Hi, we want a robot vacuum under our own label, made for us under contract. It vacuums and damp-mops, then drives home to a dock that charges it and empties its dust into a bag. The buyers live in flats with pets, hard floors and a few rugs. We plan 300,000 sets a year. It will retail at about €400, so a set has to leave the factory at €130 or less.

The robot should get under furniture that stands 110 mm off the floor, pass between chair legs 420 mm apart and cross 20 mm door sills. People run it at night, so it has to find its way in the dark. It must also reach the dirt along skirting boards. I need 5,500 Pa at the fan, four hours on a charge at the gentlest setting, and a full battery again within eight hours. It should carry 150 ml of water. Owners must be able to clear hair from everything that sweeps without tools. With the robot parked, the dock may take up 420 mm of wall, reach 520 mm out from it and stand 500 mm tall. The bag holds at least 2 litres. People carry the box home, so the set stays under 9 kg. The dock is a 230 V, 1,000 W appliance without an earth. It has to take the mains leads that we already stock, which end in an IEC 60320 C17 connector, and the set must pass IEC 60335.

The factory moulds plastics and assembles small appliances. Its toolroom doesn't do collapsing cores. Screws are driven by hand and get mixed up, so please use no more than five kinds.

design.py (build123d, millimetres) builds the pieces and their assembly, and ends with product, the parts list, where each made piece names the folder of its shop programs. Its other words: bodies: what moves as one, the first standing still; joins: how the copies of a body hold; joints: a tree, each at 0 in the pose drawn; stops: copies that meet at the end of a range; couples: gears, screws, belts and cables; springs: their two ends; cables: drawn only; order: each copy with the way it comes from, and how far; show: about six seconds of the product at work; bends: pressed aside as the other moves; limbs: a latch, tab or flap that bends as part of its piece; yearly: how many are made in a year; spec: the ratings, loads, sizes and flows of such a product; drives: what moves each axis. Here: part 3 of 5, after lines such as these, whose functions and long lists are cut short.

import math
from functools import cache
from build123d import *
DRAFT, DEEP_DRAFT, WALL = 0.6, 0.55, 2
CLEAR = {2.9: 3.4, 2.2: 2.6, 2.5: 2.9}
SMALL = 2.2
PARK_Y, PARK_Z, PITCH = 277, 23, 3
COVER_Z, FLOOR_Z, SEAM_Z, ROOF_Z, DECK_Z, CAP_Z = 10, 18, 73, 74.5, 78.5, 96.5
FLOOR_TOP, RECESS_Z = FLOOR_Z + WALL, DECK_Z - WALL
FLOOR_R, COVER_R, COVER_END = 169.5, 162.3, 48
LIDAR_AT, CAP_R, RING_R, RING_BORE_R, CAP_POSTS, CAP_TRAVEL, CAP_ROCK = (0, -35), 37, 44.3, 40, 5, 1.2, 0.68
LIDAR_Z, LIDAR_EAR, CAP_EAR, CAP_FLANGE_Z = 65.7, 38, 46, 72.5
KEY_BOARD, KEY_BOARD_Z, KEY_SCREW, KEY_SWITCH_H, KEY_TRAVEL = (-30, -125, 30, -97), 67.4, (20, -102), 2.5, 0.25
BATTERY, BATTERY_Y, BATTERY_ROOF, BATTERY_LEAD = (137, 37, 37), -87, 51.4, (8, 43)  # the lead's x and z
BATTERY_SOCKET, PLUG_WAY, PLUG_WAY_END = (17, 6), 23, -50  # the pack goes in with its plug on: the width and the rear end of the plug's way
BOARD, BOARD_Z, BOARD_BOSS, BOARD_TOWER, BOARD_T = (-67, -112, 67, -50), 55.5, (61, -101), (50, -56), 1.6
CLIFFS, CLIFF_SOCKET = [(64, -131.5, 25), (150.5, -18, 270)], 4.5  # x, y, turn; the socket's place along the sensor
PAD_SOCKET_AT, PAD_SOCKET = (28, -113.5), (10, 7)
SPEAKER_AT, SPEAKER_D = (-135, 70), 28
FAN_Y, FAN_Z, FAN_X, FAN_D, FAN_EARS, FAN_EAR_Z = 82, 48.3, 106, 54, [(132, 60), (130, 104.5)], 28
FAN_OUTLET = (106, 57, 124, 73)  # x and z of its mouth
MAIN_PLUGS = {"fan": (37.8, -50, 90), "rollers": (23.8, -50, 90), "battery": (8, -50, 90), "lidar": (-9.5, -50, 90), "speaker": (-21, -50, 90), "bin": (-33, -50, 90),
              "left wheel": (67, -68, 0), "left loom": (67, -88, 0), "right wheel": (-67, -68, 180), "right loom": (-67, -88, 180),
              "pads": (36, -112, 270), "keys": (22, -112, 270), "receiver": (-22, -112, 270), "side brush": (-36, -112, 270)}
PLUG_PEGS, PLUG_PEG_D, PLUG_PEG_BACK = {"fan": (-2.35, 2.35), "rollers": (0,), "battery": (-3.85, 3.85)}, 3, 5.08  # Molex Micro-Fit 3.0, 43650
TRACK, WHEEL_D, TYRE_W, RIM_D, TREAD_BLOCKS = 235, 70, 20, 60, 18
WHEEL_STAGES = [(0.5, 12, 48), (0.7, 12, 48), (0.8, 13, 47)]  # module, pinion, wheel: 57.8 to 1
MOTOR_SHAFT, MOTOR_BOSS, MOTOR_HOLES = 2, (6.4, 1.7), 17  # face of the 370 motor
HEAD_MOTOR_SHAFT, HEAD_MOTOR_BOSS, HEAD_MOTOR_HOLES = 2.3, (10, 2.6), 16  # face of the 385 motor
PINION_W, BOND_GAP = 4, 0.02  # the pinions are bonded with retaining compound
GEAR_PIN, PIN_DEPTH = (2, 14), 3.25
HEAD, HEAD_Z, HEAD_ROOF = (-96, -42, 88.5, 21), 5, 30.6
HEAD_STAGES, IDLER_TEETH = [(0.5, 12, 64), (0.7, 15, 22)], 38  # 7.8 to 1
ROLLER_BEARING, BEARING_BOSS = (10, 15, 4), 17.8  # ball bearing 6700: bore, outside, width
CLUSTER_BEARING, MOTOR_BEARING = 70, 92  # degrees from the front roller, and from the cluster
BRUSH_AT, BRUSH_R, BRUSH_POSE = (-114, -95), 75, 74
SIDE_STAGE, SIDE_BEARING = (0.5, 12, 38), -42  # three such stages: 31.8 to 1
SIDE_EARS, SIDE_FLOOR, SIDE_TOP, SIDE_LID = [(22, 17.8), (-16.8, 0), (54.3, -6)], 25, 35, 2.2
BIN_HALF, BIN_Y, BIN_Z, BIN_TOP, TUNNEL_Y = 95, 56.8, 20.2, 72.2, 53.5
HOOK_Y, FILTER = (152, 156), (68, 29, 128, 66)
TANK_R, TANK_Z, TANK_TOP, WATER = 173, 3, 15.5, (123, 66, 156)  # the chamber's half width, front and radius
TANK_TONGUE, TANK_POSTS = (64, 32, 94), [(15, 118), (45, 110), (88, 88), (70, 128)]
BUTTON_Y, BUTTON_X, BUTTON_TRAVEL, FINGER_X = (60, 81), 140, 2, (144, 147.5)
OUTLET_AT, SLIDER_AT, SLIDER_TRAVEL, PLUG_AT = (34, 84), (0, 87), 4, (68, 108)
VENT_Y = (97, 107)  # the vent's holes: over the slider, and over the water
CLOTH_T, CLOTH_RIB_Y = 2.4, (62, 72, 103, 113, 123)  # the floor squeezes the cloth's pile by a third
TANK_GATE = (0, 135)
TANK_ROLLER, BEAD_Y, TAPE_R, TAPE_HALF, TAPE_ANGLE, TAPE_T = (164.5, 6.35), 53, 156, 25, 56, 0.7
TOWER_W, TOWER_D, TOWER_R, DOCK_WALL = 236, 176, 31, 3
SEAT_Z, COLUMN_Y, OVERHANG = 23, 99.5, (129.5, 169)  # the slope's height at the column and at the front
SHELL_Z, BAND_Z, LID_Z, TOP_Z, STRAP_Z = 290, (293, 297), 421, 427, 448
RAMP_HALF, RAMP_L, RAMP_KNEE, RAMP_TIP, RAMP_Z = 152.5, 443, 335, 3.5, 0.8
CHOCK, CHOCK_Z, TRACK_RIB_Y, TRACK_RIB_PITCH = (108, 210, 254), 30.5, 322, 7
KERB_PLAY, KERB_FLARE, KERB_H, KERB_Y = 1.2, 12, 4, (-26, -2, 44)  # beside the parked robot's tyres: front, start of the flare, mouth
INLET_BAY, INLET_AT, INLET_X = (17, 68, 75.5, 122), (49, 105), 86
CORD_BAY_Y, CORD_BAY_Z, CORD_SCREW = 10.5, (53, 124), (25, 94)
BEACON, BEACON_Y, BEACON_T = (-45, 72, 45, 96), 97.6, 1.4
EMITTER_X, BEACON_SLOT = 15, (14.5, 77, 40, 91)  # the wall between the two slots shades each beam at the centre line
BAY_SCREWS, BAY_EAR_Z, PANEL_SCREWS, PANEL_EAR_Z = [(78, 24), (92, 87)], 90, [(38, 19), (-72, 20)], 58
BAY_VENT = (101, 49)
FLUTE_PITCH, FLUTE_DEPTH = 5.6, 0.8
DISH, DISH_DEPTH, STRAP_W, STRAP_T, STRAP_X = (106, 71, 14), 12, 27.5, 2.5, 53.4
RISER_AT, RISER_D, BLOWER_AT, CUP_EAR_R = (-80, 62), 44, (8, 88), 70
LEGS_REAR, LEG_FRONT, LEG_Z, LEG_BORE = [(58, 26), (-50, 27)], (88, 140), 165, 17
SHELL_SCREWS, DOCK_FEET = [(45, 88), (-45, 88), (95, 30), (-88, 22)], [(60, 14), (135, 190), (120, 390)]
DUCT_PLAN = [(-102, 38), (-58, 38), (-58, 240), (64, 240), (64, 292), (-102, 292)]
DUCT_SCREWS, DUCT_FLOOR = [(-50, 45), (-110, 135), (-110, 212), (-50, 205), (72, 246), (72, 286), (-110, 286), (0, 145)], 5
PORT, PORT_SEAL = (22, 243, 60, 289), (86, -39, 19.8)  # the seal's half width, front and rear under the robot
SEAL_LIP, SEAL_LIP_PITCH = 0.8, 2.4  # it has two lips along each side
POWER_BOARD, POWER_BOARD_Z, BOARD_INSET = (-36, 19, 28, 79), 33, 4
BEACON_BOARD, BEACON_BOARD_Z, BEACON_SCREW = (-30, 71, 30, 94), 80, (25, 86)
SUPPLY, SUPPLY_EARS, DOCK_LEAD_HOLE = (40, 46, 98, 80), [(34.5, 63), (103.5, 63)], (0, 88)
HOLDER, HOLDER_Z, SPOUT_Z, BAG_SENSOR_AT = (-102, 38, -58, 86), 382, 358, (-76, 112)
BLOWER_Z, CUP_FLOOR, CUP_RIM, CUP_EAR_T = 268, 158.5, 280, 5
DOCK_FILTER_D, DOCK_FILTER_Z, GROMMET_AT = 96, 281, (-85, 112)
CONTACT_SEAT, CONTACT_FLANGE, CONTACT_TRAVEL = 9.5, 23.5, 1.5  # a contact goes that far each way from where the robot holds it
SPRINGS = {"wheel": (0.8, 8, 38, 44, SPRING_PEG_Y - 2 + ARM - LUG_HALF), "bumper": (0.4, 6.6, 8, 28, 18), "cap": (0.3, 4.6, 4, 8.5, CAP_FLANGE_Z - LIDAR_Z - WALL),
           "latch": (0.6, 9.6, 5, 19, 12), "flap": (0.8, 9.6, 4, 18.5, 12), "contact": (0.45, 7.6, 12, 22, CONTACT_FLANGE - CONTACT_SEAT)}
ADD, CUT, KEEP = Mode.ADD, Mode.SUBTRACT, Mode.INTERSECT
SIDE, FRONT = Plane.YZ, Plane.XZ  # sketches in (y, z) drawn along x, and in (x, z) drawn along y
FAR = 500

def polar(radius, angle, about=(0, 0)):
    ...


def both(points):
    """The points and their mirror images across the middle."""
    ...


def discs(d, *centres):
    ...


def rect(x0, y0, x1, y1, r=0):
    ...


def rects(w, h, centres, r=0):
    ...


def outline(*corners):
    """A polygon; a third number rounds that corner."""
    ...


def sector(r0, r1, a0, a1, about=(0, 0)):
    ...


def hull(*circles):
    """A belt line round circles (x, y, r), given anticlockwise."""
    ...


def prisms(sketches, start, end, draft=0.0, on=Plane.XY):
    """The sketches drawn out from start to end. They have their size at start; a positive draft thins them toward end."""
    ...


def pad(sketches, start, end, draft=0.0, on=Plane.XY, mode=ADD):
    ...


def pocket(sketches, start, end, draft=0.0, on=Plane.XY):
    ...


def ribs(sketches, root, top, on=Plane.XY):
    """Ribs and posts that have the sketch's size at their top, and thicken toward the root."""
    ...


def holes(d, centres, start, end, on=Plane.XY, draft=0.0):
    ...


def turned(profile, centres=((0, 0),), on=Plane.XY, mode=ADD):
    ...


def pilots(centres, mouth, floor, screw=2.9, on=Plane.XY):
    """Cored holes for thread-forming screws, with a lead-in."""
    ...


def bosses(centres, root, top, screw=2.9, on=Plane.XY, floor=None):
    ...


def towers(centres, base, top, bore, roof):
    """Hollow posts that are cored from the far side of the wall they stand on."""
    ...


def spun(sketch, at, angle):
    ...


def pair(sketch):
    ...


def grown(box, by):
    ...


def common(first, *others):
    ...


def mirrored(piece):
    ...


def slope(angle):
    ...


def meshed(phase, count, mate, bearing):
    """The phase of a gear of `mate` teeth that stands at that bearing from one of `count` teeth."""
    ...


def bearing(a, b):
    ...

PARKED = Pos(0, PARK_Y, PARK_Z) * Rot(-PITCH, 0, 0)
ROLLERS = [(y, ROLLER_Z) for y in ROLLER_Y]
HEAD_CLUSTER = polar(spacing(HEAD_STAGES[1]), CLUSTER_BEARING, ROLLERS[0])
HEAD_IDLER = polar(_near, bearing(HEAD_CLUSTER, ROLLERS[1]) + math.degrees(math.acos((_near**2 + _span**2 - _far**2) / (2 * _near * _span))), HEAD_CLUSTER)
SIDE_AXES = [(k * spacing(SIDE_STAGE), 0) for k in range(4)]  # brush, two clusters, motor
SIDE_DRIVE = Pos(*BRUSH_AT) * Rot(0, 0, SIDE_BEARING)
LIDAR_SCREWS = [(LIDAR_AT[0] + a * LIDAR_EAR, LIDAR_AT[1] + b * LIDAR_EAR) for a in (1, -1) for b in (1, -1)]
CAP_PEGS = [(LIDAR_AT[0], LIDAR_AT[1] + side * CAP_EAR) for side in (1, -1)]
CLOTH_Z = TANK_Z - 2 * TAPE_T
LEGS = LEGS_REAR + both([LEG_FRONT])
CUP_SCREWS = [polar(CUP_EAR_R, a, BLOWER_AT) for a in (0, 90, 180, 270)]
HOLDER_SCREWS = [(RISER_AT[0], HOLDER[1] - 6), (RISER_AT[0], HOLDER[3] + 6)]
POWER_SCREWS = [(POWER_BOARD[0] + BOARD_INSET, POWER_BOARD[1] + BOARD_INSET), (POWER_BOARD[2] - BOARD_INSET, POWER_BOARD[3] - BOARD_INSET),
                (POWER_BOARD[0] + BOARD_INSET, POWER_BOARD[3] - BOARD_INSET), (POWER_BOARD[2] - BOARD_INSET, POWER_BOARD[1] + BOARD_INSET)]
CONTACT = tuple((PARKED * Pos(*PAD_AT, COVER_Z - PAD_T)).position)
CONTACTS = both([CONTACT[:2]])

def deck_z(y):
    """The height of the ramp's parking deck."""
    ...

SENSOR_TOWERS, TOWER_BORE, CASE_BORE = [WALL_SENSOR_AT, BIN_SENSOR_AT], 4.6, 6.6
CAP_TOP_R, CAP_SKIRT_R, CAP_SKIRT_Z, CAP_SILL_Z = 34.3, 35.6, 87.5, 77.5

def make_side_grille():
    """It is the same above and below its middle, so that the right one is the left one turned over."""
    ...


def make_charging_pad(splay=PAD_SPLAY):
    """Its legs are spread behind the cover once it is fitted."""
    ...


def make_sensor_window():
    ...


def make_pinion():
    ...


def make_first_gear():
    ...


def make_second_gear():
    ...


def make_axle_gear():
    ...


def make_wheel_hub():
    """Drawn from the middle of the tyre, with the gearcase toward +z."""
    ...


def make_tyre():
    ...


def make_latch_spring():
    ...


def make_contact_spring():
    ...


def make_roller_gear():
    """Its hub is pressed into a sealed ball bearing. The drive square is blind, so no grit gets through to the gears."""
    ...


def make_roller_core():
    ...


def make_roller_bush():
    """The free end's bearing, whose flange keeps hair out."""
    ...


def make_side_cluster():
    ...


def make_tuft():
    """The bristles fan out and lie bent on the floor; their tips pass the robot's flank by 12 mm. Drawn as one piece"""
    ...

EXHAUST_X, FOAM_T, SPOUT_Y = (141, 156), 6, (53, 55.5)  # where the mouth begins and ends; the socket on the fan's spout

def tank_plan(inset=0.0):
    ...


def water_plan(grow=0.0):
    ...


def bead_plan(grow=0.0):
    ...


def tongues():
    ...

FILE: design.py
def make_tank_lid():
    x0, y0, x1 = TANK_TONGUE
    with BuildPart() as p:
        pad([tank_plan(), *tongues()], TANK_TOP, TANK_TOP + WALL)
        pad(pair(rect(x0 + 3, y0 + 0.5, x1 - 3, y0 + 5)), TANK_TOP + WALL, FLOOR_Z - 0.15, 60)  # they bear under the chassis
        pad(discs(7, TANK_GATE), TANK_TOP + WALL, FLOOR_Z - 0.15, 60)  # the sprue's pad
        pad(water_plan(-0.2) - water_plan(-1.4), TANK_TOP - 1.2, TANK_TOP)
        ribs(rects(2, 2.2, both([(4.6, TANK_ROLLER[0])])), TANK_TOP, TANK_ROLLER[1] + 1.4)
        holes(14, [PLUG_AT], TANK_TOP, TANK_TOP + WALL)
        # Water leaves as fast as air comes in: slowly through the membrane over this groove, or freely when the slider uncovers its front hole.
        holes(1.2, [(SLIDER_AT[0], y) for y in VENT_Y], TANK_TOP, TANK_TOP + WALL)
        pocket(rect(SLIDER_AT[0] - 1, VENT_Y[0] - 1.2, SLIDER_AT[0] + 1, VENT_Y[1] + 1.2, 0.8), TANK_TOP + WALL - 0.6, TANK_TOP + WALL)
    return p.part


@cache
def make_left_tank_button():
    (y0, y1), (x0, x1), top = BUTTON_Y, FINGER_X, TANK_TOP - 0.2
    face = lambda inset: rect(BUTTON_X + inset, y0 + inset, FAR, y1 - inset) & discs(2 * (TANK_R + 0.5 - inset))
    hook = COVER_END - WALL - 0.3
    with BuildPart() as p:
        pad(face(0), top, TANK_Z + WALL + 0.1, DRAFT)
        pad(outline((x0, y0 + 1), (x0, hook - 4), (x1 - 1, hook - 4), (x1 + 1.5, hook - 0.6), (x1 + 1.5, hook), (x1, hook), (x1, y0 + 1)), top - 2.9, top)
        pocket(face(1.6), top, TANK_Z + WALL + 1.7, DRAFT)
    return p.part


def make_right_tank_button():
    return mirrored(make_left_tank_button())


WICK_Z = TANK_Z - 0.4


def make_drip_outlet():
    low, floor = CLOTH_Z - 0.2, TANK_Z + WALL
    with BuildPart() as p:
        turned([(1.5, low), (8, low), (8, TANK_Z), (6.2, TANK_Z), (6.2, floor), (6.6, floor), (6.6, floor + 0.4), (5.7, floor + 1.6), (4.5, floor + 1.6), (4.45, WICK_Z), (1.5, WICK_Z)])
        pocket(rects(16, 3, [(0, 0)]), floor, floor + 2)  # the last of the water runs in here
    return p.part


def make_wick():
    """It meters the water: under 1 ml a minute."""
    with BuildPart() as p:
        pad(discs(9.4), 0, 2.5)
    return p.part


SLIDER_TOP = TANK_TOP - 2


def make_flow_slider():
    floor = TANK_Z + WALL
    with BuildPart() as p:
        pad(rects(12, 18, [(0, 0)], 2), TANK_Z - 0.6, floor)
        pocket(rects(14, 4, [(0, 0)]), TANK_Z - 0.6, TANK_Z + 0.2)
        pad(rects(17, 24, [(0, 0)], 2), floor, SLIDER_TOP, DRAFT)
        pocket(rects(6, 20.6, both([(3.8, 0)]), 1), SLIDER_TOP, floor + 1.6, DRAFT)
        pocket(rects(3.2, 14.6, both([(2.7, 0)]), 1), floor + 1.6, floor - 0.4)
    return p.part


def make_slider_pad():
    with BuildPart() as p:
        pad(rects(16, 20, [(0, 0)], 2), 0, 3)
    return p.part


def make_fill_plug():
    with BuildPart() as p:
        turned([(0, 1.4), (9, 1.4), (9, 0), (7.25, 0), (7.25, -2), (7.7, -2.1), (6.6, -4), (5.2, -4), (5.2, -0.2), (0, -0.2)])
    return p.part


def make_tank_roller():
    with BuildPart() as p:
        turned([(0, -6), (1.25, -6), (1.25, -2.4), (2, -2.4), (2, -1.8), (4.1, -1.7), (4.5, 0), (4.1, 1.7), (2, 1.8), (2, 2.4), (1.25, 2.4), (1.25, 6), (0, 6)])
    return p.part


def make_mop_cloth():
    with BuildPart() as p:
        pad(tank_plan(1) - rects(14, 40, [(0, TANK_R)], 5), 0, CLOTH_T)
    return p.part


# ---------------------------------------------------------------- boards: bare outlines
def bare_board(box, screws, screw):
    with BuildPart() as p:
        pad(rect(*box, 2), 0, BOARD_T)
        holes(CLEAR[screw], screws, 0, BOARD_T)
    return p.part


def make_main_board():
    with BuildPart() as p:
        add(bare_board(BOARD, both([BOARD_BOSS, BOARD_TOWER]), SMALL))
        holes(PLUG_PEG_D, [(MAIN_PLUGS[name][0] + x, MAIN_PLUGS[name][1] - PLUG_PEG_BACK) for name, pegs in PLUG_PEGS.items() for x in pegs], 0, BOARD_T)
    return p.part


def make_key_board():
    return bare_board(KEY_BOARD, both([KEY_SCREW]), SMALL)


def make_power_board():
    return bare_board(POWER_BOARD, POWER_SCREWS, SMALL)


def make_beacon_board():
    return bare_board(BEACON_BOARD, both([BEACON_SCREW]), SMALL)


# ---------------------------------------------------------------- dock: ramp
SHELL_LEAN = (SHELL_Z - SEAT_Z) * slope(DEEP_DRAFT)
CONTACT_FOOT, CONTACT_COLLAR = CONTACT_FLANGE - 3, deck_z(CONTACT[1] + 4.7) - DOCK_WALL - CONTACT_TRAVEL


def ramp_prism(inset):
    half, back = TOWER_W / 2 - SHELL_LEAN + 0.3 - inset, SHELL_LEAN - 0.3 + inset
    side = [(half, back, TOWER_R - 2 - inset), (half, 128 + inset / 4, 60 + inset), (RAMP_HALF - inset, 192 + inset / 4, 60 - inset), (RAMP_HALF - inset, 325, 300),
            (136 - inset, RAMP_L - inset, 14 - inset)]
    return prisms(outline(*side, *[(-x, y, r) for x, y, r in side[::-1]]), RAMP_Z, 36, 1)[0]


def ramp_body(inset=0.0):
    """The ramp's outside, or the room under it."""
    step = COLUMN_Y - 0.6 + inset
    profile = outline((-5, -5), (RAMP_L + 5, -5), (RAMP_L + 5, RAMP_TIP - 0.65 - inset), (RAMP_KNEE, deck_z(RAMP_KNEE) - inset), (step + 1, deck_z(step + 1) - inset),
                      (step, SEAT_Z - inset), (-5, SEAT_Z - inset))
    x, y0, y1 = CHOCK
    chocks = prisms(pair(rect(x + inset, y0 + inset, 200, y1 - inset)), CHOCK_Z - inset, 15, -20)
    return common(prisms(profile, -FAR, FAR, 0, SIDE)[0].fuse(*chocks), ramp_prism(inset))


def duct_plan(grow=0.0):
    with BuildSketch() as s:
        add(outline(*[(x, y, 10) for x, y in DUCT_PLAN]))
        if grow:
            offset(amount=grow)
    return s.sketch


def seal_plan(width):
    half, front, rear = PORT_SEAL
    return rect(*grown((-half - SEAL_LIP_PITCH, front, half + SEAL_LIP_PITCH, rear), width / 2), 3 + width / 2) - rect(*grown((-half, front, half, rear), -width / 2), 3 - width / 2)


def make_ramp():
    outside, room = ramp_body(), ramp_body(DOCK_WALL)
    with BuildPart() as p:
        # what hangs under the deck: the duct's walls, the contacts' wells, bosses, feet and ribs
        ribs(duct_plan(1.6) - duct_plan(), 36, DUCT_FLOOR + 1.4)  # it squeezes the gasket
        ribs([discs(13.6, *CONTACTS) - discs(10.4, *CONTACTS), discs(5, *DUCT_SCREWS)], 36, DUCT_FLOOR)
        ribs(discs(10.4, *both(DOCK_FEET)) - discs(7.6, *both(DOCK_FEET)), 36, 3)
        ribs([rects(1.6, 145, both([(TRACK / 2, 297.5)])), rects(1.6, 60, both([(20, 340), (52, 340), (84, 340)])), rects(2 * RAMP_HALF, 1.6, [(0, y) for y in (310, 330, 350, 370)]),
              rect(83.2, 20, 84.8, 311), rect(20, 20, 21.6, 75), *[rect(-44, y, RAMP_HALF, y + 1.6) for y in (45, 73.4, 170, 215)]], 36, 2.5)
        add(outside, mode=KEEP)
        add(outside.cut(room))
        ribs(discs(9.6, *CONTACTS), deck_z(CONTACT[1]) - 1, deck_z(CONTACT[1]) + 5)  # the contacts' guides
        pocket(rects(4, 6, [(x, y - 6) for x, y in CONTACTS]), DUCT_FLOOR + 6, DUCT_FLOOR - 1, -DRAFT)  # lead notches
        pilots(DUCT_SCREWS, DUCT_FLOOR, DUCT_FLOOR + 8, SMALL)
        # openings in the deck and the seat
        pocket(pair(rect(*PORT, 5)), 18, 36)
        holes(6.3, CONTACTS, 36, 18, draft=-DEEP_DRAFT)
        pocket([discs(RISER_D - 4, RISER_AT), discs(8, DOCK_LEAD_HOLE), discs(CLEAR[2.9], *SHELL_SCREWS)], SEAT_Z - 3, SEAT_Z)
        add([solid.moved(PARKED) for solid in prisms(seal_plan(2.3), -1.3, 1)], mode=CUT)
        # kerbs that lead the tyres to the middle
        x = (TRACK + TYRE_W) / 2 + KERB_PLAY
        kerb = list(zip((x, x, x + KERB_FLARE), KERB_Y))
        add([solid.moved(PARKED) for solid in prisms(pair(outline(*kerb, *[(x + 1.8, y) for x, y in kerb[::-1]])), KERB_H, -0.5, -5)])
        # ribbed wheel tracks
        fall = (deck_z(RAMP_KNEE) - RAMP_TIP + 0.65) / (RAMP_L + 5 - RAMP_KNEE)
        rows = [(y, min(deck_z(y), deck_z(RAMP_KNEE) - (y - RAMP_KNEE) * fall)) for y in range(TRACK_RIB_Y, RAMP_L - 8, TRACK_RIB_PITCH)]
        treads = [outline((y - 1.2, z - 0.3), (y + 1.2, z - 0.5), (y + 0.4, z + 0.6), (y - 0.6, z + 0.6)) for y, z in rows]
        edge = ramp_prism(0.8)
        add([common(tread, edge) for side in (1, -1) for tread in prisms(treads, side * 100, side * 160, 0, SIDE)])
    return p.part


def make_duct_cover():
    with BuildPart() as p:
        pad([duct_plan(3), rects(2 * CONTACT[0] + 40, 22, [(-8, CONTACT[1])], 6)], DUCT_FLOOR - WALL, DUCT_FLOOR)
        pad([hull((x, y, 4.5), (min(max(x, -98), 60) if y > 240 or x < -100 else x - 12, y, 6)) for x, y in DUCT_SCREWS], DUCT_FLOOR - WALL, DUCT_FLOOR)
        pad(duct_plan(-0.3) - duct_plan(-1.6), DUCT_FLOOR, DUCT_FLOOR + 2)
        # the springs' seats and guides, which are also the contacts' stops; a slot lets each lead in
        ribs(discs(8.6, *CONTACTS), DUCT_FLOOR, CONTACT_SEAT)
        ribs(discs(6.2, *CONTACTS), CONTACT_SEAT, CONTACT_FOOT - CONTACT_TRAVEL)
        for x, y in CONTACTS:
            pocket(hull((x, y - 6, 1), (x, y, 1.9)), DUCT_FLOOR, CONTACT_FOOT, -DRAFT)
        holes(2.9, DUCT_SCREWS, DUCT_FLOOR - WALL, DUCT_FLOOR)
    return p.part


def make_duct_gasket():
    with BuildPart() as p:
        pad(duct_plan(3) - duct_plan(-0.2), 0, 2)
    return p.part


def make_port_seal():
    """Drawn on the robot's floor plane. The roller guard rests on its lips, which fold over under the caster."""
    (half, front, rear), top = PORT_SEAL, HEAD_Z - WALL + 0.6
    with BuildPart() as p:
        pad(seal_plan(2.8), -1.3, 0)
        pad(seal_plan(SEAL_LIP), top, 0, -DRAFT)
        pocket(rects(SEAL_LIP_PITCH - SEAL_LIP, rear - front - 4.4, both([(half + SEAL_LIP_PITCH / 2, (front + rear) / 2)]), 0.6), top, 0, DRAFT)
    return p.part


def contact_profile():
    return [(0, CONTACT_FOOT), (3, CONTACT_FOOT), (3, CONTACT_FLANGE), (4.7, CONTACT_FLANGE), (4.7, CONTACT_COLLAR), (3, CONTACT_COLLAR),
            (3, CONTACT[2] - 1.5), (2.2, CONTACT[2] - 0.5), (0.6, CONTACT[2] - 0.03), (0, CONTACT[2] - 0.03)]


def make_dock_contact():
    with BuildPart() as p:
        turned(contact_profile())
    return p.part


# ---------------------------------------------------------------- dock: tower
def tower_plan(inset=0.0):
    return rect(inset - TOWER_W / 2, inset, TOWER_W / 2 - inset, TOWER_D - inset, TOWER_R - inset)


@cache
def tower_body(inset=0.0):
    """The tower's outside, or the room in it: a column, and above it the overhang with its sloping underside."""
    half, rise = TOWER_W / 2 - inset, (OVERHANG[1] - OVERHANG[0]) / (TOWER_D - COLUMN_Y)
    front = COLUMN_Y + (SHELL_Z - OVERHANG[0]) * slope(DEEP_DRAFT) - inset
    under = lambda y: OVERHANG[0] + (y - COLUMN_Y) * rise + inset * math.hypot(1, rise)
    column = outline((-half, inset, TOWER_R - inset), (half, inset, TOWER_R - inset), (half, front, 9 - inset), (-half, front, 9 - inset))
    head = common(prisms(tower_plan(inset), SHELL_Z, 100, DEEP_DRAFT)[0], prisms(outline((60, under(60)), (200, under(200)), (200, FAR), (60, FAR)), -FAR, FAR, 0, SIDE)[0])
    chin = head.faces().filter_by(lambda f: -0.95 < f.normal_at().Z < -0.5)[0]
    head = head.fillet(6.5 - inset, [e for e in chin.edges() if e.center().Y > 65])
    return prisms(column, SHELL_Z, SEAT_Z + inset, DEEP_DRAFT)[0].fuse(head).solids()[0]


def shell_windows():
    """The inlet's recess, the cord's bay and the beacon's window."""
    return (prisms(rect(*INLET_BAY, 2), 100, 200, -1, SIDE),
            prisms(rect(-140, CORD_BAY_Z[0], 140, CORD_BAY_Z[1]), CORD_BAY_Y, -40, -1, FRONT),
            prisms(rect(*BEACON, 6), BEACON_Y, 220, -1, FRONT) + prisms(pair(rect(*BEACON_SLOT, 2)), COLUMN_Y - 4, BEACON_Y, 0, FRONT))


SHELL_FLOOR = SEAT_Z + DOCK_WALL


def make_tower_shell():
    with BuildPart() as p:
        add(tower_body())
        add(tower_body(DOCK_WALL), mode=CUT)
        add([solid for window in shell_windows() for solid in window], mode=CUT)
        # posts for the inlet's bay, webbed along the plug's push, and for the rear panel
        (x0, y0), (x1, y1) = BAY_SCREWS
        ribs([rect(LEGS_REAR[0][0] + 6, y0 - 0.7, x0, y0 + 0.7), rect(x1, y1 - 0.7, TOWER_W / 2 - 4.4, y1 + 0.7)], SHELL_FLOOR, BAY_EAR_Z - 8)
        for places, top in ((BAY_SCREWS, BAY_EAR_Z), (PANEL_SCREWS, PANEL_EAR_Z)):
            towers(places, SEAT_Z, top - 5.5, CASE_BORE, DOCK_WALL)
            bosses(places, top - 5.5, top, floor=top - 7.7)
        # posts that the bag floor stands on
        towers(LEGS_REAR, SEAT_Z, LEG_Z - 9, LEG_BORE, DOCK_WALL)
        bosses(LEGS_REAR, LEG_Z - 9, LEG_Z)
        add([common(boss, tower_body(DOCK_WALL / 2)) for boss in prisms(discs(6.2, *both([LEG_FRONT])), LEG_Z, LEG_Z - 18, -DRAFT)])
        pilots(both([LEG_FRONT]), LEG_Z, LEG_Z - 8.5)
        # floor: the riser's collar, bosses for the ramp, the boards and the supply
        pad(discs(RISER_D + 4.4, RISER_AT) - discs(RISER_D + 0.3, RISER_AT), SHELL_FLOOR, SHELL_FLOOR + 3)
        pocket([discs(RISER_D - 4, RISER_AT), discs(8, DOCK_LEAD_HOLE)], SEAT_Z, SHELL_FLOOR)
        ribs(discs(6.2, *SHELL_SCREWS), SHELL_FLOOR, SEAT_Z + 11.5)
        pilots(SHELL_SCREWS, SEAT_Z, SEAT_Z + 11.5)
        bosses(POWER_SCREWS, SHELL_FLOOR, POWER_BOARD_Z, SMALL)
        bosses(SUPPLY_EARS, SHELL_FLOOR, POWER_BOARD_Z + 1)
        towers(both([BEACON_SCREW]), SEAT_Z, BEACON_BOARD_Z, TOWER_BORE + 2, 6)
        pilots(both([BEACON_SCREW]), BEACON_BOARD_Z, BEACON_BOARD_Z - 6, SMALL)
    return p.part


def inlet_cutout(grow=0.0):
    """IEC 60320 C18 panel cut-out."""
    y, z = INLET_AT
    w, h = 13.5 + grow, 9.8 + grow
    return outline((y - w, z + h), (y - w, z - h + 5), (y - w + 5, z - h), (y + w - 5, z - h), (y + w, z - h + 5), (y + w, z + h))


def ear(across, z, root, screw, tip, on):
    """A panel's drafted ear, which lies at z and is one wall thick at its screw."""
    grow = abs(screw - root) * slope(DRAFT)
    pad(rect(across[0], z - grow, across[1], z + WALL + grow), root, tip, DRAFT, on)


def bay_pins():
    return prisms(discs(CLEAR[2.9], *BAY_SCREWS), BAY_EAR_Z + 3, 0) + prisms(discs(4, BAY_VENT), INLET_BAY[1] + 10, 0)


def panel_pins():
    return prisms(discs(CLEAR[2.9], *PANEL_SCREWS), PANEL_EAR_Z + 3, 0)


def bay_body(grow):
    y0, z0, y1, z1 = grown(INLET_BAY, 0.5)
    section = outline((INLET_X - grow, z0 + 14 - grow), (TOWER_W / 2, z0 - 2 - grow), (TOWER_W / 2, z1 + grow + 0.5), (INLET_X - grow, z1 + grow))
    return common(prisms(section, -FAR, FAR, 0, FRONT)[0], prisms(rect(y0 - grow, 0, y1 + grow, FAR), TOWER_W / 2, 60, DRAFT, SIDE)[0])


def make_inlet_bay():
    y1 = grown(INLET_BAY, 0.5)[2]
    with BuildPart() as p:
        add(bay_body(WALL))
        add(bay_body(0), mode=CUT)
        (rear_x, rear_y), (side_x, side_y) = BAY_SCREWS
        ear((rear_y - 6, rear_y + 6), BAY_EAR_Z, INLET_X - 1, rear_x, rear_x - 4, SIDE)
        ear((y1 + 0.8, side_y + 4), BAY_EAR_Z, TOWER_W / 2, side_x, side_x - 4, SIDE)
        add(tower_body(DOCK_WALL), mode=KEEP)
        pocket(inlet_cutout(), INLET_X - WALL, INLET_X, 0, SIDE)
        add(bay_pins(), mode=CUT)
    return p.part


def make_rear_panel():
    z0, z1 = CORD_BAY_Z
    with BuildPart() as p:
        pad(rect(-FAR, z0 - 2.5, FAR, z1 + 2.5), CORD_BAY_Y + WALL, -1, -DRAFT, FRONT)
        pocket(rect(-FAR - 5, z0 - 0.5, FAR + 5, z1 + 0.5), CORD_BAY_Y, -2, -DRAFT, FRONT)
        add(tower_body(DOCK_WALL), mode=KEEP)
        pocket(rects(2.5, 46, both([(x, (z0 + z1) / 2) for x in range(48, 92, 6)]), 1), CORD_BAY_Y, CORD_BAY_Y + WALL, 0, FRONT)  # exhaust vents
        ribs(discs(4.8, *both([CORD_SCREW])), CORD_BAY_Y + WALL, CORD_BAY_Y + 5.5, FRONT)
        pilots(both([CORD_SCREW]), CORD_BAY_Y, CORD_BAY_Y + 5.5, SMALL, FRONT)
        # two ears are screwed down, and two pads at the top lean on the shell's posts
        for x, y in PANEL_SCREWS:
            ear((x - 6, x + 6), PANEL_EAR_Z, CORD_BAY_Y + 1, y, y + 4, FRONT)
        add(panel_pins(), mode=CUT)
        for x, y in LEGS_REAR:
            ribs(rects(6, 1.6, [(x, z1 - 3)]), CORD_BAY_Y + WALL, y - LEG_BORE / 2 - 2.2, FRONT)
    return p.part


def make_cord_plate():
    x, z = CORD_SCREW
    with BuildPart() as p:
        pad(rect(-72, CORD_BAY_Z[0] + 9, 72, CORD_BAY_Z[1] - 3, 12), 2, 2 + DOCK_WALL, 0, FRONT)
        ribs(rects(2 * x + 26, 46, [(0, z)], 14) - rects(2 * x + 23, 43, [(0, z)], 12.5), 2 + DOCK_WALL, CORD_BAY_Y, FRONT)
        ribs(discs(7.6, *both([CORD_SCREW])), 2 + DOCK_WALL, CORD_BAY_Y, FRONT)
        holes(4.8, both([CORD_SCREW]), CORD_BAY_Y - 1.5, 2, FRONT, -DRAFT)
        holes(CLEAR[SMALL], both([CORD_SCREW]), CORD_BAY_Y - 1.5, CORD_BAY_Y, FRONT)
    return p.part


def make_beacon_window():
    with BuildPart() as p:
        pad(rect(*grown(BEACON, -0.2), 5.8), BEACON_Y, BEACON_Y + BEACON_T, 0, FRONT)
    return p.part


RISER_TOP = SHELL_Z - 2
RISER_TOP_D = RISER_D - 2 * (RISER_TOP - SHELL_FLOOR) * slope(DEEP_DRAFT)


def make_riser():
    with BuildPart() as p:
        turned([(RISER_D / 2 - WALL, SHELL_FLOOR), (RISER_D / 2, SHELL_FLOOR), (RISER_TOP_D / 2, RISER_TOP), (RISER_TOP_D / 2 - WALL, RISER_TOP)])
    return p.part


def make_riser_gasket():
    with BuildPart() as p:
        pad(discs(RISER_TOP_D + 0.2) - discs(RISER_TOP_D - 6), 0, 3)
    return p.part


UPSTAND, COVER_WALL = 6.1, 3.5


def make_bag_floor():
    top = BAND_Z[0]
    with BuildPart() as p:
        pad(tower_plan(1.3), SHELL_Z, top)
        ribs(tower_plan(DOCK_WALL + 0.4) - tower_plan(DOCK_WALL + 2.2), SHELL_Z, SHELL_Z - 6)
        pad(tower_plan(UPSTAND) - tower_plan(UPSTAND + 2.6), top, 345, DEEP_DRAFT)
        towers(LEGS, top, LEG_Z, LEG_BORE, DOCK_WALL)
        holes(CLEAR[2.9], LEGS, LEG_Z, LEG_Z + DOCK_WALL)
        # the filter's well with the grille under it, ribs that keep the bag off the floor, the riser's seat
        x, y = BLOWER_AT
        ribs(discs(DOCK_FILTER_D + 5.4, BLOWER_AT), SHELL_Z, DOCK_FILTER_Z - DOCK_WALL)
        holes(DOCK_FILTER_D, [BLOWER_AT], DOCK_FILTER_Z, top, draft=-DRAFT)
        pocket(rects(5, 100, [(x + k * 9, y) for k in range(-4, 5)]) & discs(DOCK_FILTER_D - 10, BLOWER_AT), DOCK_FILTER_Z - DOCK_WALL, DOCK_FILTER_Z)
        pad(rects(1.8, 82, [(x + dx, y) for dx in (-54, 58, 85)]), top, top + 3)
        pad(discs(RISER_TOP_D + 4.4, RISER_AT) - discs(RISER_TOP_D + 0.6, RISER_AT), SHELL_Z, SHELL_Z - 6, DRAFT)
        pocket([discs(RISER_TOP_D - 6, RISER_AT), discs(5, GROMMET_AT)], SHELL_Z, top)
        bosses(CUP_SCREWS, SHELL_Z, CUP_RIM)
        ribs(discs(6.2, *HOLDER_SCREWS), SHELL_Z, top - 10)
        pilots(HOLDER_SCREWS, top, top - 8.5)
        bosses([BAG_SENSOR_AT], top, top + 8, SMALL)
    return p.part


def make_trim_band():
    with BuildPart() as p:
        pad(tower_plan(0.2) - tower_plan(UPSTAND + 0.03), *BAND_Z, DRAFT)
        pocket(tower_plan(1.8) - tower_plan(UPSTAND - 1.5), BAND_Z[0], BAND_Z[1] - 2)
    return p.part


def make_cover_gasket():
    with BuildPart() as p:
        pad(tower_plan(COVER_WALL - 1) - tower_plan(UPSTAND + 0.1), 0, 4)
    return p.part


def holder_spout():
    return prisms(discs(30, (RISER_AT[1], SPOUT_Z)), HOLDER[2] - 3.5, 0, 0, SIDE)


def make_bag_holder():
    x0, y0, x1, y1 = HOLDER
    top = BAND_Z[0]
    with BuildPart() as p:
        pad(outline((x0, y0, 8), (x1, y0), (x1, y1), (x0, y1, 8)), top, HOLDER_Z, DRAFT)
        pad([hull((x, y, 4), (x, RISER_AT[1], 7)) for x, y in HOLDER_SCREWS], top, top + WALL)
        for y, way in ((y0, 1), (y1, -1)):  # rails for the bag's collar
            pad(outline((x1 - 1.5, y), (x1 + 5, y), (x1 + 5, y + way * 6.5), (x1 + 2.4, y + way * 6.5), (x1 + 2.4, y + way * 2.6), (x1 - 1.5, y + way * 2.6)), top, SPOUT_Z - 12, DRAFT)
        pocket(outline((x0 + WALL, y0 + WALL, 6), (x1 - WALL, y0 + WALL), (x1 - WALL, y1 - WALL), (x0 + WALL, y1 - WALL, 6)), top, HOLDER_Z - WALL, DRAFT)
        holes(CLEAR[2.9], HOLDER_SCREWS, top, top + WALL)
        add(holder_spout(), mode=CUT)
    return p.part


CUP_PROFILE = [(0, CUP_FLOOR - DOCK_WALL), (47, CUP_FLOOR - DOCK_WALL, 5), (48, 215), (62, 227), (62.8, CUP_RIM), (60.3, CUP_RIM), (59.5, 228.2), (45.5, 216.2), (44.5, CUP_FLOOR, 2.5), (0, CUP_FLOOR)]
CUP_LEAD = (0, -34)


def make_blower_cup():
    with BuildPart() as p:
        turned(CUP_PROFILE)
        pad([hull((*polar(CUP_EAR_R, a), 4.5), (*polar(56, a), 8)) - discs(122) for a in (0, 90, 180, 270)], CUP_RIM, CUP_RIM - CUP_EAR_T, DRAFT)
        holes(CLEAR[2.9], [polar(CUP_EAR_R, a) for a in (0, 90, 180, 270)], CUP_RIM - CUP_EAR_T, CUP_RIM)
        pad(discs(44) - discs(40), CUP_FLOOR, CUP_FLOOR + 3)
        pocket([sector(26, 40, a - 16, a + 16) for a in range(0, 360, 45)], CUP_FLOOR - DOCK_WALL, CUP_FLOOR)
    return p.part


def make_blower_seal():
    z, lip = BLOWER_Z, DOCK_FILTER_Z - DOCK_WALL + 1.2
    with BuildPart() as p:
        turned([(56, z - 10), (60.1, z - 10), (60.1, z + 4), (48.3, z + 4), (48, lip), (45, lip), (44.6, z), (56, z)])
    return p.part


def make_blower_cradle():
    with BuildPart() as p:
        turned([(6, CUP_FLOOR), (20, CUP_FLOOR), (20, CUP_FLOOR + 13), (15, CUP_FLOOR + 13), (15, CUP_FLOOR + 5.8), (6, CUP_FLOOR + 5.8)])
    return p.part


def make_muffler():
    with BuildPart() as p:
        pad(discs(90) - discs(45) - discs(7, CUP_LEAD), 0, 7)
    return p.part

def fluted(inset):
    """The bag cover's outline: scallops at an even pitch all round."""
    guide, middle = tower_plan().faces()[0].outer_wire(), Vector(0, TOWER_D / 2)
    count = 4 * round(guide.length / FLUTE_PITCH / 4)
    spots = [(guide.position_at(k / count / 2), guide.tangent_at(k / count / 2)) for k in range(2 * count)]
    inward = lambda k, depth: spots[k][0] + Vector(-spots[k][1].Y, spots[k][1].X) * math.copysign(depth, (middle - spots[k][0]).dot(Vector(-spots[k][1].Y, spots[k][1].X)))
    return Wire([Edge.make_three_point_arc(inward(k, inset), inward(k + 1, inset + FLUTE_DEPTH), inward((k + 2) % (2 * count), inset)) for k in range(0, 2 * count, 2)])


def cover_well(grow):
    return rects(DISH[0] + 14 + 2 * grow, DISH[1] + 6 + 2 * grow, [(0, TOWER_D / 2)], 10 + grow)


WELL_FLOOR = TOP_Z - DISH_DEPTH - 6


def make_bag_cover():
    low = BAND_Z[1]
    with BuildPart() as p:
        add(Solid.make_loft([fluted(0.1).moved(Pos(0, 0, low)), fluted(0.1 + (LID_Z - low) * slope(0.62)).moved(Pos(0, 0, LID_Z))], ruled=True))
        pocket(tower_plan(COVER_WALL), low, LID_Z - DOCK_WALL, DRAFT)
        pocket(tower_plan(COVER_WALL - 1.1), low, low + 1.6, 36)  # lead-in for the gasket
        pad(cover_well(2.3), LID_Z - 1, WELL_FLOOR - 2.3, 1)
        pocket(cover_well(0), LID_Z, WELL_FLOOR, 1)
    return p.part


def dish(grow):
    """The finger dish in the lid, or that much outside it."""
    w, d, r = DISH
    radius = ((d / 2 - 2.5) ** 2 + (DISH_DEPTH - 3) ** 2) / (2 * (DISH_DEPTH - 3))
    bowl = prisms(discs(2 * (radius + grow), (TOWER_D / 2, TOP_Z - DISH_DEPTH + radius)), -FAR, FAR, 0, SIDE)[0]
    return common(prisms(rects(w - 5 + 2 * grow, d - 5 + 2 * grow, [(0, TOWER_D / 2)], r - 2.5 + grow), TOP_Z - 0.5, WELL_FLOOR, 1)[0], bowl)


def strap_slots(grow):
    return pair(rect(STRAP_X - STRAP_T - 0.9 - grow, (TOWER_D - STRAP_W) / 2 - 0.2 - grow, STRAP_X + 0.2 + grow, (TOWER_D + STRAP_W) / 2 + 0.2 + grow))


STRAP_FOOT = TOP_Z - DISH_DEPTH - 2.3


def make_tower_lid():
    with BuildPart() as p:
        pad(tower_plan(1), LID_Z, TOP_Z, 1)
        fillet(p.edges().group_by(Axis.Z)[-1], 1.2)
        pocket(tower_plan(4), LID_Z, TOP_Z - DOCK_WALL, 1)
        add(dish(2.3))
        pad(strap_slots(2.2), TOP_Z - 1, STRAP_FOOT, DRAFT)
        add(dish(0), mode=CUT)
        pocket(rects(DISH[0], DISH[1], [(0, TOWER_D / 2)], DISH[2]), TOP_Z, TOP_Z - 1.6, 58)
        pocket(strap_slots(0), STRAP_FOOT, TOP_Z, -DRAFT)
    return p.part


def make_strap():
    x, t, foot = STRAP_X, STRAP_T, STRAP_FOOT
    with BuildPart() as p:
        with BuildSketch(mode=Mode.PRIVATE) as arch:
            with Locations((0, TOP_Z - 1)):
                Ellipse(x, STRAP_Z - TOP_Z + 1)
                Ellipse(x - t, STRAP_Z - TOP_Z + 1 - t, mode=CUT)
            add(rect(-FAR, TOP_Z - 1, FAR, FAR), mode=KEEP)
            add(pair(outline((x - t, TOP_Z - 1), (x, TOP_Z - 1), (x, foot), (x + 1, foot), (x + 1, foot - 1), (x - 0.4, foot - 3), (x - t - 0.3, foot - 3), (x - t - 1.7, foot - 1),
                             (x - t - 1.7, foot), (x - t, foot))))
        pad(arch.sketch_local, (TOWER_D - STRAP_W) / 2, (TOWER_D + STRAP_W) / 2, 0, FRONT)
    return p.part


# ---------------------------------------------------------------- bought parts, to their outside sizes
@cache
def make_screw(d, length):
    """Pan head with a cross recess: thread-forming 2.2 and 2.9, or ISO 7045 M2.5."""
    r, high, point = {2.9: (2.75, 2.4, 2.3), 2.2: (2.1, 1.8, 1.75), 2.5: (2.5, 2.1, 0.3)}[d]
    with BuildPart() as p:
        turned([(0, -length), (d / 2 - point / 2, -length), (d / 2, point - length), (d / 2, 0), (r, 0), (r, 0.55 * high), (0.65 * r, high), (0, high)])
        pocket([rects(r, 0.5, [(0, 0)]), rects(0.5, r, [(0, 0)])], high / 2, high)
    return p.part


@cache
def make_dowel(d, length):
    with BuildPart() as p:
        turned([(0, 0), (d / 2 - 0.2, 0), (d / 2, 0.2), (d / 2, length - 0.2), (d / 2 - 0.2, length), (0, length)])
    return p.part


@cache
def make_bush(bore, d, length):
    with BuildPart() as p:
        turned([(bore / 2, 0), (d / 2, 0), (d / 2, length - 0.6), (d / 2 - 0.25, length), (bore / 2, length)])
    return p.part


@cache
def make_bearing_ring(outer):
    bore, d, width = ROLLER_BEARING
    middle = (bore + d) / 2
    with BuildPart() as p:
        pad(discs(d) - discs(middle + 0.1) if outer else discs(middle - 0.1) - discs(bore), 0, width)
    return p.part


def motor_can(d, length, shaft, boss, pitch, tail=0.0):
    """A brushed motor behind its face at z = 0; the tail is the encoder's cap."""
    with BuildPart() as p:
        turned([(0, -length), (d / 2 - 0.6, -length), (d / 2, 0.6 - length), (d / 2, -0.6), (d / 2 - 0.6, 0), (boss[0] / 2, 0), (boss[0] / 2, boss[1]), (0, boss[1])])
        if tail:
            pad(discs(d - 3), -length - tail, -length)
        else:
            pad(rects(0.6, 2.4, both([(d / 2 - 3, 0)])), -length - 3, -length)
        holes(d - 8, [(0, 0)], 4 - length, -5)
        holes(shaft + 0.04, [(0, 0)], -length - tail, boss[1])
        holes(2.5, both([(pitch / 2, 0)]), -4, 0)
    return p.part


def motor_rotor(d, length, shaft):
    with BuildPart() as p:
        pad(discs(shaft - BOND_GAP), -length, 10.5)
        pad(discs(d - 8.6), 4.1 - length, -5.1)
    return p.part


SMALL_MOTOR, BRUSH_MOTOR = (24.4, 31, MOTOR_SHAFT), (27.7, 38, HEAD_MOTOR_SHAFT)  # can and shaft of the 370 and the 385


def make_wheel_motor():
    return motor_can(*SMALL_MOTOR, MOTOR_BOSS, MOTOR_HOLES, 5)


def make_side_motor():
    return motor_can(*SMALL_MOTOR, MOTOR_BOSS, MOTOR_HOLES)


def make_head_motor():
    return motor_can(*BRUSH_MOTOR, HEAD_MOTOR_BOSS, HEAD_MOTOR_HOLES)


def make_small_rotor():
    return motor_rotor(*SMALL_MOTOR)


def make_head_rotor():
    return motor_rotor(*BRUSH_MOTOR)


def make_fan():
    x0, z0, x1, z1 = FAN_OUTLET
    with BuildPart() as p:
        turned([(0, x0), (FAN_D / 2, x0, 3), (FAN_D / 2, x1, 3), (18, x1), (18, x1 + 13), (15, x1 + 16), (0, x1 + 16)], [(FAN_Y, FAN_Z)], SIDE)
        pad(rect(*FAN_OUTLET), SPOUT_Y[0], FAN_Y - 4, 0, FRONT)
        pad([hull((*ear, 3.6), (x1 + 2, FAN_Y, 5)) for ear in FAN_EARS], FAN_EAR_Z, FAN_EAR_Z + WALL)
        pad(rect(x1 - 1, FAN_Y - 8, x1 + 7, FAN_Y + 8), FAN_EAR_Z, FAN_Z)
        holes(CLEAR[2.9], FAN_EARS, FAN_EAR_Z, FAN_EAR_Z + WALL)
        holes(FAN_D - 4, [(FAN_Y, FAN_Z)], x0 + 1.5, x1 - 1.5, SIDE)
        holes(28, [(FAN_Y, FAN_Z)], x0, x0 + 2, SIDE)
        holes(4.05, [(FAN_Y, FAN_Z)], x1 - 2, x1 + 3, SIDE)
        holes(22, [(FAN_Y, FAN_Z)], x1 + 2, x1 + 13, SIDE)
        pocket(rect(*grown(FAN_OUTLET, -1.5)), SPOUT_Y[0], FAN_Y - 6, 0, FRONT)
    return p.part


def make_impeller():
    with BuildPart() as p:
        pad(discs(44), 13.5, 15)
        pad([spun(rect(10, 5, 20.5, 6), (0, 0), a) for a in range(0, 360, 40)], 3, 13.5)
        pad(discs(4), 10, 21)
        pad(discs(21.4), 20.1, 30.9)
    return p.part


def make_lidar_base():
    top, motor = LIDAR_Z + WALL, (LIDAR_AT[0] - 56, LIDAR_AT[1])
    with BuildPart() as p:
        pad([discs(80, LIDAR_AT), *[hull((*ear, 4.2), (*LIDAR_AT, 16)) for ear in LIDAR_SCREWS + CAP_PEGS]], LIDAR_Z, top)
        pad(hull((*motor, 13), (*LIDAR_AT, 31)), LIDAR_Z, top + 3.2)  # belt cover
        pad(discs(24, motor), LIDAR_Z - 18, LIDAR_Z)
        pad([spun(rects(4, 6, [(CAP_R + 2.5, 0)]), LIDAR_AT, a) for a in range(0, 360, 90)], LIDAR_Z, CAP_FLANGE_Z - CAP_TRAVEL)  # the cap's switches
        holes(CLEAR[2.9], LIDAR_SCREWS, LIDAR_Z, top)
        turned([(0, top), (17, top), (17, top + 2), (15, top + 2), (15, top + 4), (0, top + 4)], [LIDAR_AT], mode=CUT)
    return p.part


def make_lidar_turret():
    top = LIDAR_Z + WALL
    with BuildPart() as p:
        turned([(0, top + 0.05), (16.9, top + 0.05), (16.9, top + 1.95), (14.95, top + 1.95), (14.95, top + 5), (31, top + 5), (31, CAP_Z - 4, 2), (0, CAP_Z - 4)])
        holes(7, both([(11, (CAP_SKIRT_Z + DECK_Z) / 2)]), -35, -24, FRONT)  # laser and lens
    return p.part


def make_battery():
    with BuildPart() as p:
        pad(rects(*BATTERY[1:], [(0, BATTERY[2] / 2)], 9), -BATTERY[0] / 2, BATTERY[0] / 2, 0, SIDE)
        socket = [(BATTERY_LEAD[0], BATTERY_LEAD[1] - COVER_Z - WALL)]  # Micro-Fit 3.0, five poles
        pad(rects(BATTERY_SOCKET[0] + 2, BATTERY_SOCKET[1] + 2, socket), 0, BATTERY[1] / 2, 0, FRONT)
        pocket(rects(*BATTERY_SOCKET, socket), BATTERY[1] / 2 - 1, BATTERY[1] / 2, 0, FRONT)
    return p.part


def make_cliff_sensor():
    with BuildPart() as p:
        pad(rects(20, 7, [(0, 0)]), COVER_Z + WALL, FLOOR_Z - 0.15)
        pad(rects(7.5, 4.2, both([(4.4, 0)])), COVER_Z + 0.6, COVER_Z + WALL)
        pocket(rects(6, 3.4, [(CLIFF_SOCKET, 0)]), FLOOR_Z - 4, FLOOR_Z)  # three-pole socket
    return p.part


def make_pad_socket():
    with BuildPart() as p:
        pad(rects(*PAD_SOCKET, [(0, 0)]), COVER_Z + WALL, FLOOR_Z - 0.15)
        pocket(rects(6, 4.6, [(0, 0)]), FLOOR_Z - 4.6, FLOOR_Z)
    return p.part


def make_infrared_sensor():
    with BuildPart() as p:
        pad(rect(-3.5, -5, 3.5, 3.5, 1), 0, 1.5)
        pad(rect(-10, -11, 10, -4, 1), 0, 9)
        holes(4.5, both([(4.5, 5)]), -11, -10, FRONT)
        holes(CLEAR[SMALL], [(0, 0)], 0, 1.5)
    return p.part


def make_slot_switch():
    with BuildPart() as p:
        pad(rect(-3, -4, 3, 3, 1), 0, 1.5)
        pad(rect(-5.5, -12, 5.5, -3.5) - rect(-2, -13, 2, -6.5), 0, 5)
        holes(CLEAR[SMALL], [(0, 0)], 0, 1.5)
    return p.part


def make_key_switch():
    with BuildPart() as p:
        pad(rects(5.2, 5.2, [(0, 0)]), 0, 1.5)
        holes(2.5, [(0, 0)], 0.2, 1.5)
    return p.part


def make_key_button():
    with BuildPart() as p:
        pad(discs(2.4), 0.2 + KEY_TRAVEL, KEY_SWITCH_H)
    return p.part


def make_speaker():
    with BuildPart() as p:
        turned([(0, 0), (SPEAKER_D / 2, 0), (SPEAKER_D / 2, 8), (SPEAKER_D / 2 - 2, 8), (4, 5.5), (0, 6.5)])
    return p.part


def make_bin_filter():
    y0, z0, y1, z1 = FILTER
    with BuildPart() as p:
        pad(rect(*grown(FILTER, 0.3), 2), BIN_HALF - 15.6, BIN_HALF - 0.5, 0, SIDE)
        pleats = [outline((BIN_HALF, y - 1.8), (BIN_HALF, y + 1.8), (BIN_HALF - 13, y)) for y in range(y0 + 6, y1 - 5, 4)]
        pocket(pleats, z0 + 3, z1 - 3)
    return p.part


def make_tape():
    ends = [polar(TAPE_R, 90 + side * TAPE_HALF) for side in (1, -1)]
    with BuildPart() as p:
        pad([sector(TAPE_R - 8, TAPE_R + 8, 90 - TAPE_HALF, 90 + TAPE_HALF), discs(15.98, *ends)], 0, TAPE_T)
    return p.part


def make_cloth_bead():
    with BuildPart() as p:
        pad(bead_plan(0.15), CLOTH_Z, TANK_Z + 3.6)
    return p.part


def make_foot():
    with BuildPart() as p:
        turned([(0, 0), (5, 0), (4.2, -3), (0, -3)])
    return p.part


def make_blower():
    z = BLOWER_Z
    with BuildPart() as p:
        turned([(0, CUP_FLOOR + 5.5), (15, CUP_FLOOR + 5.5), (15, CUP_FLOOR + 14), (39, CUP_FLOOR + 14, 5), (39, z - 38), (56, z - 38, 2), (56, z, 2), (18, z), (18, z - 2), (54, z - 2),
                (54, z - 30), (4.05, z - 30), (4.05, z - 42), (21, z - 42), (21, CUP_FLOOR + 20), (0, CUP_FLOOR + 20)])
        holes(12, [polar(30, a) for a in range(45, 360, 90)], CUP_FLOOR + 13, z - 29)  # the air leaves through the motor
    return p.part


def make_blower_rotor():
    z = BLOWER_Z
    with BuildPart() as p:
        turned([(0, CUP_FLOOR + 20.1), (20.5, CUP_FLOOR + 20.1), (20.5, z - 42.1), (4, z - 42.1), (4, z - 18), (50, z - 18), (50, z - 16.5), (0, z - 16.5)])
        pad([spun(rect(16, 10, 48, 11), (0, 0), a) for a in range(0, 360, 40)], z - 16.5, z - 4)
    return p.part


def make_dock_filter():
    with BuildPart() as p:
        pad(discs(DOCK_FILTER_D + 0.8), DOCK_FILTER_Z, BAND_Z[0])
        pocket(rects(3, 100, [(k * 5, 0) for k in range(-8, 9)]) & discs(DOCK_FILTER_D - 8), DOCK_FILTER_Z + 2, BAND_Z[0])
        pad(rects(DOCK_FILTER_D - 4, 4, [(0, 0)]), BAND_Z[0], BAND_Z[0] + 3)  # grip
    return p.part


def make_grommet():
    low, high = SHELL_Z, BAND_Z[0]
    with BuildPart() as p:
        turned([(1.1, low - 1.5), (3.2, low - 1.5), (3.2, low), (2.7, low), (2.7, high), (4, high), (4, high + 1.5), (1.1, high + 1.5)])
    return p.part


def make_vent_membrane():
    with BuildPart() as p:
        pad(rects(8, 18, [(SLIDER_AT[0], sum(VENT_Y) / 2)], 2), 0, 0.2)
    return p.part


def make_dust_bag():
    x, y, low = HOLDER[2], RISER_AT[1], BAND_Z[0] + 3
    with BuildPart() as p:
        pad(rect(x + 6, 12, 106, TOWER_D - 12, 22), low, WELL_FLOOR - 5)
        pad(rect(HOLDER[1] + 3, BAND_Z[0], HOLDER[3] - 3, HOLDER_Z - 2, 3), x + 0.2, x + 2, 0, SIDE)  # collar
        pad(discs(33, (y, SPOUT_Z)), x - 0.45, x + 7, 0, SIDE)
        pocket(rect(x + 7, 13, 105, TOWER_D - 13, 21), low + 1, WELL_FLOOR - 6)
        holes(29, [(y, SPOUT_Z)], x - 1, x + 8, SIDE)
    return p.part


def make_mains_inlet():
    y, z = INLET_AT
    with BuildPart() as p:
        pad(inlet_cutout(-0.05), INLET_X - 17, INLET_X, 0, SIDE)
        pad(rects(30.5, 22.5, [INLET_AT], 1.5), INLET_X, INLET_X + 2.5, 0, SIDE)
        pad([outline((INLET_X - WALL, z + way * 9), (INLET_X - WALL, z + way * 10.3), (INLET_X - 6, z + way * 9.7), (INLET_X - 6, z + way * 9)) for way in (1, -1)], y - 4, y + 4, 0, FRONT)
        pocket(inlet_cutout(-1.5), INLET_X - 13, INLET_X + 2.5, 0, SIDE)
        pad(rects(2, 4, [(y + side * 7, z + 2) for side in (1, -1)]), INLET_X - 13, INLET_X - 1, 0, SIDE)
    return p.part


def make_power_supply():
    z = POWER_BOARD_Z + 1
    with BuildPart() as p:
        pad(rect(*SUPPLY, 2), SHELL_FLOOR + 2, SHELL_FLOOR + 28)
        pad(hull(*[(*ear, 4) for ear in SUPPLY_EARS]), z, z + WALL)
        holes(CLEAR[2.9], SUPPLY_EARS, z, z + WALL)
    return p.part


# ---------------------------------------------------------------- assembly
UP, DOWN, LEFT, RIGHT, BACK, AHEAD = (0, 0, 1), (0, 0, -1), (1, 0, 0), (-1, 0, 0), (0, 1, 0), (0, -1, 0)
SIDES = (1, -1)


def facing(x, y, z, way):
    """A place whose z axis points that way."""
    return Plane(origin=(x, y, z), z_dir=way).location


def across(x, centre, side=1, turn=0.0):
    """A place on an axis that runs across the robot; its z axis points outward on that side."""
    return Plane(origin=(side * x, *centre), x_dir=BACK, z_dir=(side, 0, 0)).location * Rot(0, 0, turn)


def at(*point):
    """A point of the robot, where it is parked."""
    return [round(v, 3) for v in (PARKED * Pos(*point)).position]


def way(direction):
    return [round(v, 5) for v in (Rot(-PITCH, 0, 0) * Pos(*direction)).position]


def copies(name, *numbers):
    return [f"{name}-{n}" for n in numbers or (1,)]


def run(name, count, first=1):
    return copies(name, *range(first, first + count))


def ones(*names):
    return [f"{name}-1" for name in names]


# Each gear is turned so that its teeth fall into the gaps of the one that it drives.
SECOND_PHASE = meshed(0, WHEEL_STAGES[2][2], WHEEL_STAGES[2][1], 180)
FIRST_PHASE = meshed(SECOND_PHASE, WHEEL_STAGES[1][2], WHEEL_STAGES[1][1], 180)
WHEEL_PINION_PHASE = meshed(FIRST_PHASE, WHEEL_STAGES[0][2], WHEEL_STAGES[0][1], 180)
CLUSTER_PHASE = meshed(0, HEAD_STAGES[1][2], HEAD_STAGES[1][1], CLUSTER_BEARING)
IDLER_PHASE = meshed(CLUSTER_PHASE, HEAD_STAGES[1][1], IDLER_TEETH, bearing(HEAD_CLUSTER, HEAD_IDLER))
ROLLER_PHASES = (0, meshed(IDLER_PHASE, IDLER_TEETH, HEAD_STAGES[1][2], bearing(HEAD_IDLER, ROLLERS[1])))
HEAD_PINION_PHASE = meshed(CLUSTER_PHASE, HEAD_STAGES[0][2], HEAD_STAGES[0][1], MOTOR_BEARING)
SIDE_PHASES = [BRUSH_POSE - SIDE_BEARING]
for _ in range(3):
    SIDE_PHASES.append(meshed(SIDE_PHASES[-1], SIDE_STAGE[2], SIDE_STAGE[1], 0))
BUTTON_SPRING = (BUTTON_X - SPRINGS["latch"][4], sum(BUTTON_Y) / 2, (TANK_Z + WALL + TANK_TOP) / 2)
BUMPER_SPRING_Z = FLOOR_TOP + 0.1
LEAVE, BIN_OUT = 380, 130  # how far the robot backs before it is clear of the ramp, and the bin before it is clear of the robot
TAIL = at(0, TANK_R, 0)

if __name__ == "__main__":
    R, S = PARKED, PARKED * SIDE_DRIVE
    screw_long, screw, screw_small, screw_motor = make_screw(2.9, 13), make_screw(2.9, 9.5), make_screw(SMALL, 6.5), make_screw(2.5, 5)
    grille, window, pad_plate, cliff, sensor, switch = (make_side_grille(), make_sensor_window(), make_charging_pad(), make_cliff_sensor(), make_infrared_sensor(),
                                                        make_slot_switch())
    pinion, first_gear, second_gear, axle_gear, hub, tyre = make_pinion(), make_first_gear(), make_second_gear(), make_axle_gear(), make_wheel_hub(), make_tyre()
    wheel_motor, small_rotor, roller_gear, core, bush, side_cluster = (make_wheel_motor(), make_small_rotor(), make_roller_gear(), make_roller_core(), make_roller_bush(),
                                                                       make_side_cluster())
    latch_spring, tape, outlet, contact, foot, key_switch = make_latch_spring(), make_tape(), make_drip_outlet(), make_dock_contact(), make_foot(), make_key_switch()
    gear_pin, tuft = make_dowel(*GEAR_PIN), make_tuft()
    side_motor = S * Pos(*SIDE_AXES[3], SIDE_TOP + SIDE_LID) * Rot(180, 0, 90)
    assembly = Compound(children=[
        # dock
        make_ramp(),  # Ramp-1
        make_duct_cover(),  # Duct cover-1
        *[facing(x, y, DUCT_FLOOR - WALL, DOWN) * screw_small for x, y in DUCT_SCREWS],  # Duct screw
        Pos(0, 0, DUCT_FLOOR) * make_duct_gasket(),  # Duct gasket-1
        R * make_port_seal(),  # Port seal-1
        *[Pos(*c) * contact for c in CONTACTS],  # Dock contact
        *[Pos(*c, CONTACT_SEAT) * make_contact_spring() for c in CONTACTS],  # Contact spring
        *[Pos(*c, 3) * foot for c in both(DOCK_FEET)],  # Foot
        make_tower_shell(),  # Tower shell-1
        *[facing(x, y, SEAT_Z - DOCK_WALL, DOWN) * screw_long for x, y in SHELL_SCREWS],  # Tower screw
        make_inlet_bay(),  # Inlet bay-1
        *[Pos(*c, BAY_EAR_Z + WALL) * screw for c in BAY_SCREWS],  # Bay screw
        make_mains_inlet(),  # Mains inlet-1
        make_rear_panel(),  # Rear panel-1
        *[Pos(*c, PANEL_EAR_Z + WALL) * screw for c in PANEL_SCREWS],  # Panel screw
        make_cord_plate(),  # Cord plate-1
        *[facing(x, CORD_BAY_Y - 1.5, z, AHEAD) * screw_small for x, z in both([CORD_SCREW])],  # Cord plate screw
        make_beacon_window(),  # Beacon window-1
        Pos(0, 0, BEACON_BOARD_Z) * make_beacon_board(),  # Beacon board-1
        Pos(0, 0, POWER_BOARD_Z) * make_power_board(),  # Power board-1
        *[Pos(*c, BEACON_BOARD_Z + BOARD_T) * screw_small for c in both([BEACON_SCREW])],  # Beacon screw
        *[Pos(*c, POWER_BOARD_Z + BOARD_T) * screw_small for c in POWER_SCREWS],  # Power board screw
        make_power_supply(),  # Power supply-1
        *[Pos(*c, POWER_BOARD_Z + 1 + WALL) * screw for c in SUPPLY_EARS],  # Supply screw
        Pos(*RISER_AT) * make_riser(),  # Riser-1
        Pos(*RISER_AT, SHELL_Z - 3) * make_riser_gasket(),  # Riser gasket-1
        make_bag_floor(),  # Bag floor-1
        Pos(*GROMMET_AT) * make_grommet(),  # Grommet-1
        *[Pos(*c, LEG_Z + DOCK_WALL) * screw for c in LEGS],  # Leg screw
        Pos(*BLOWER_AT) * make_dock_filter(),  # Dock filter-1
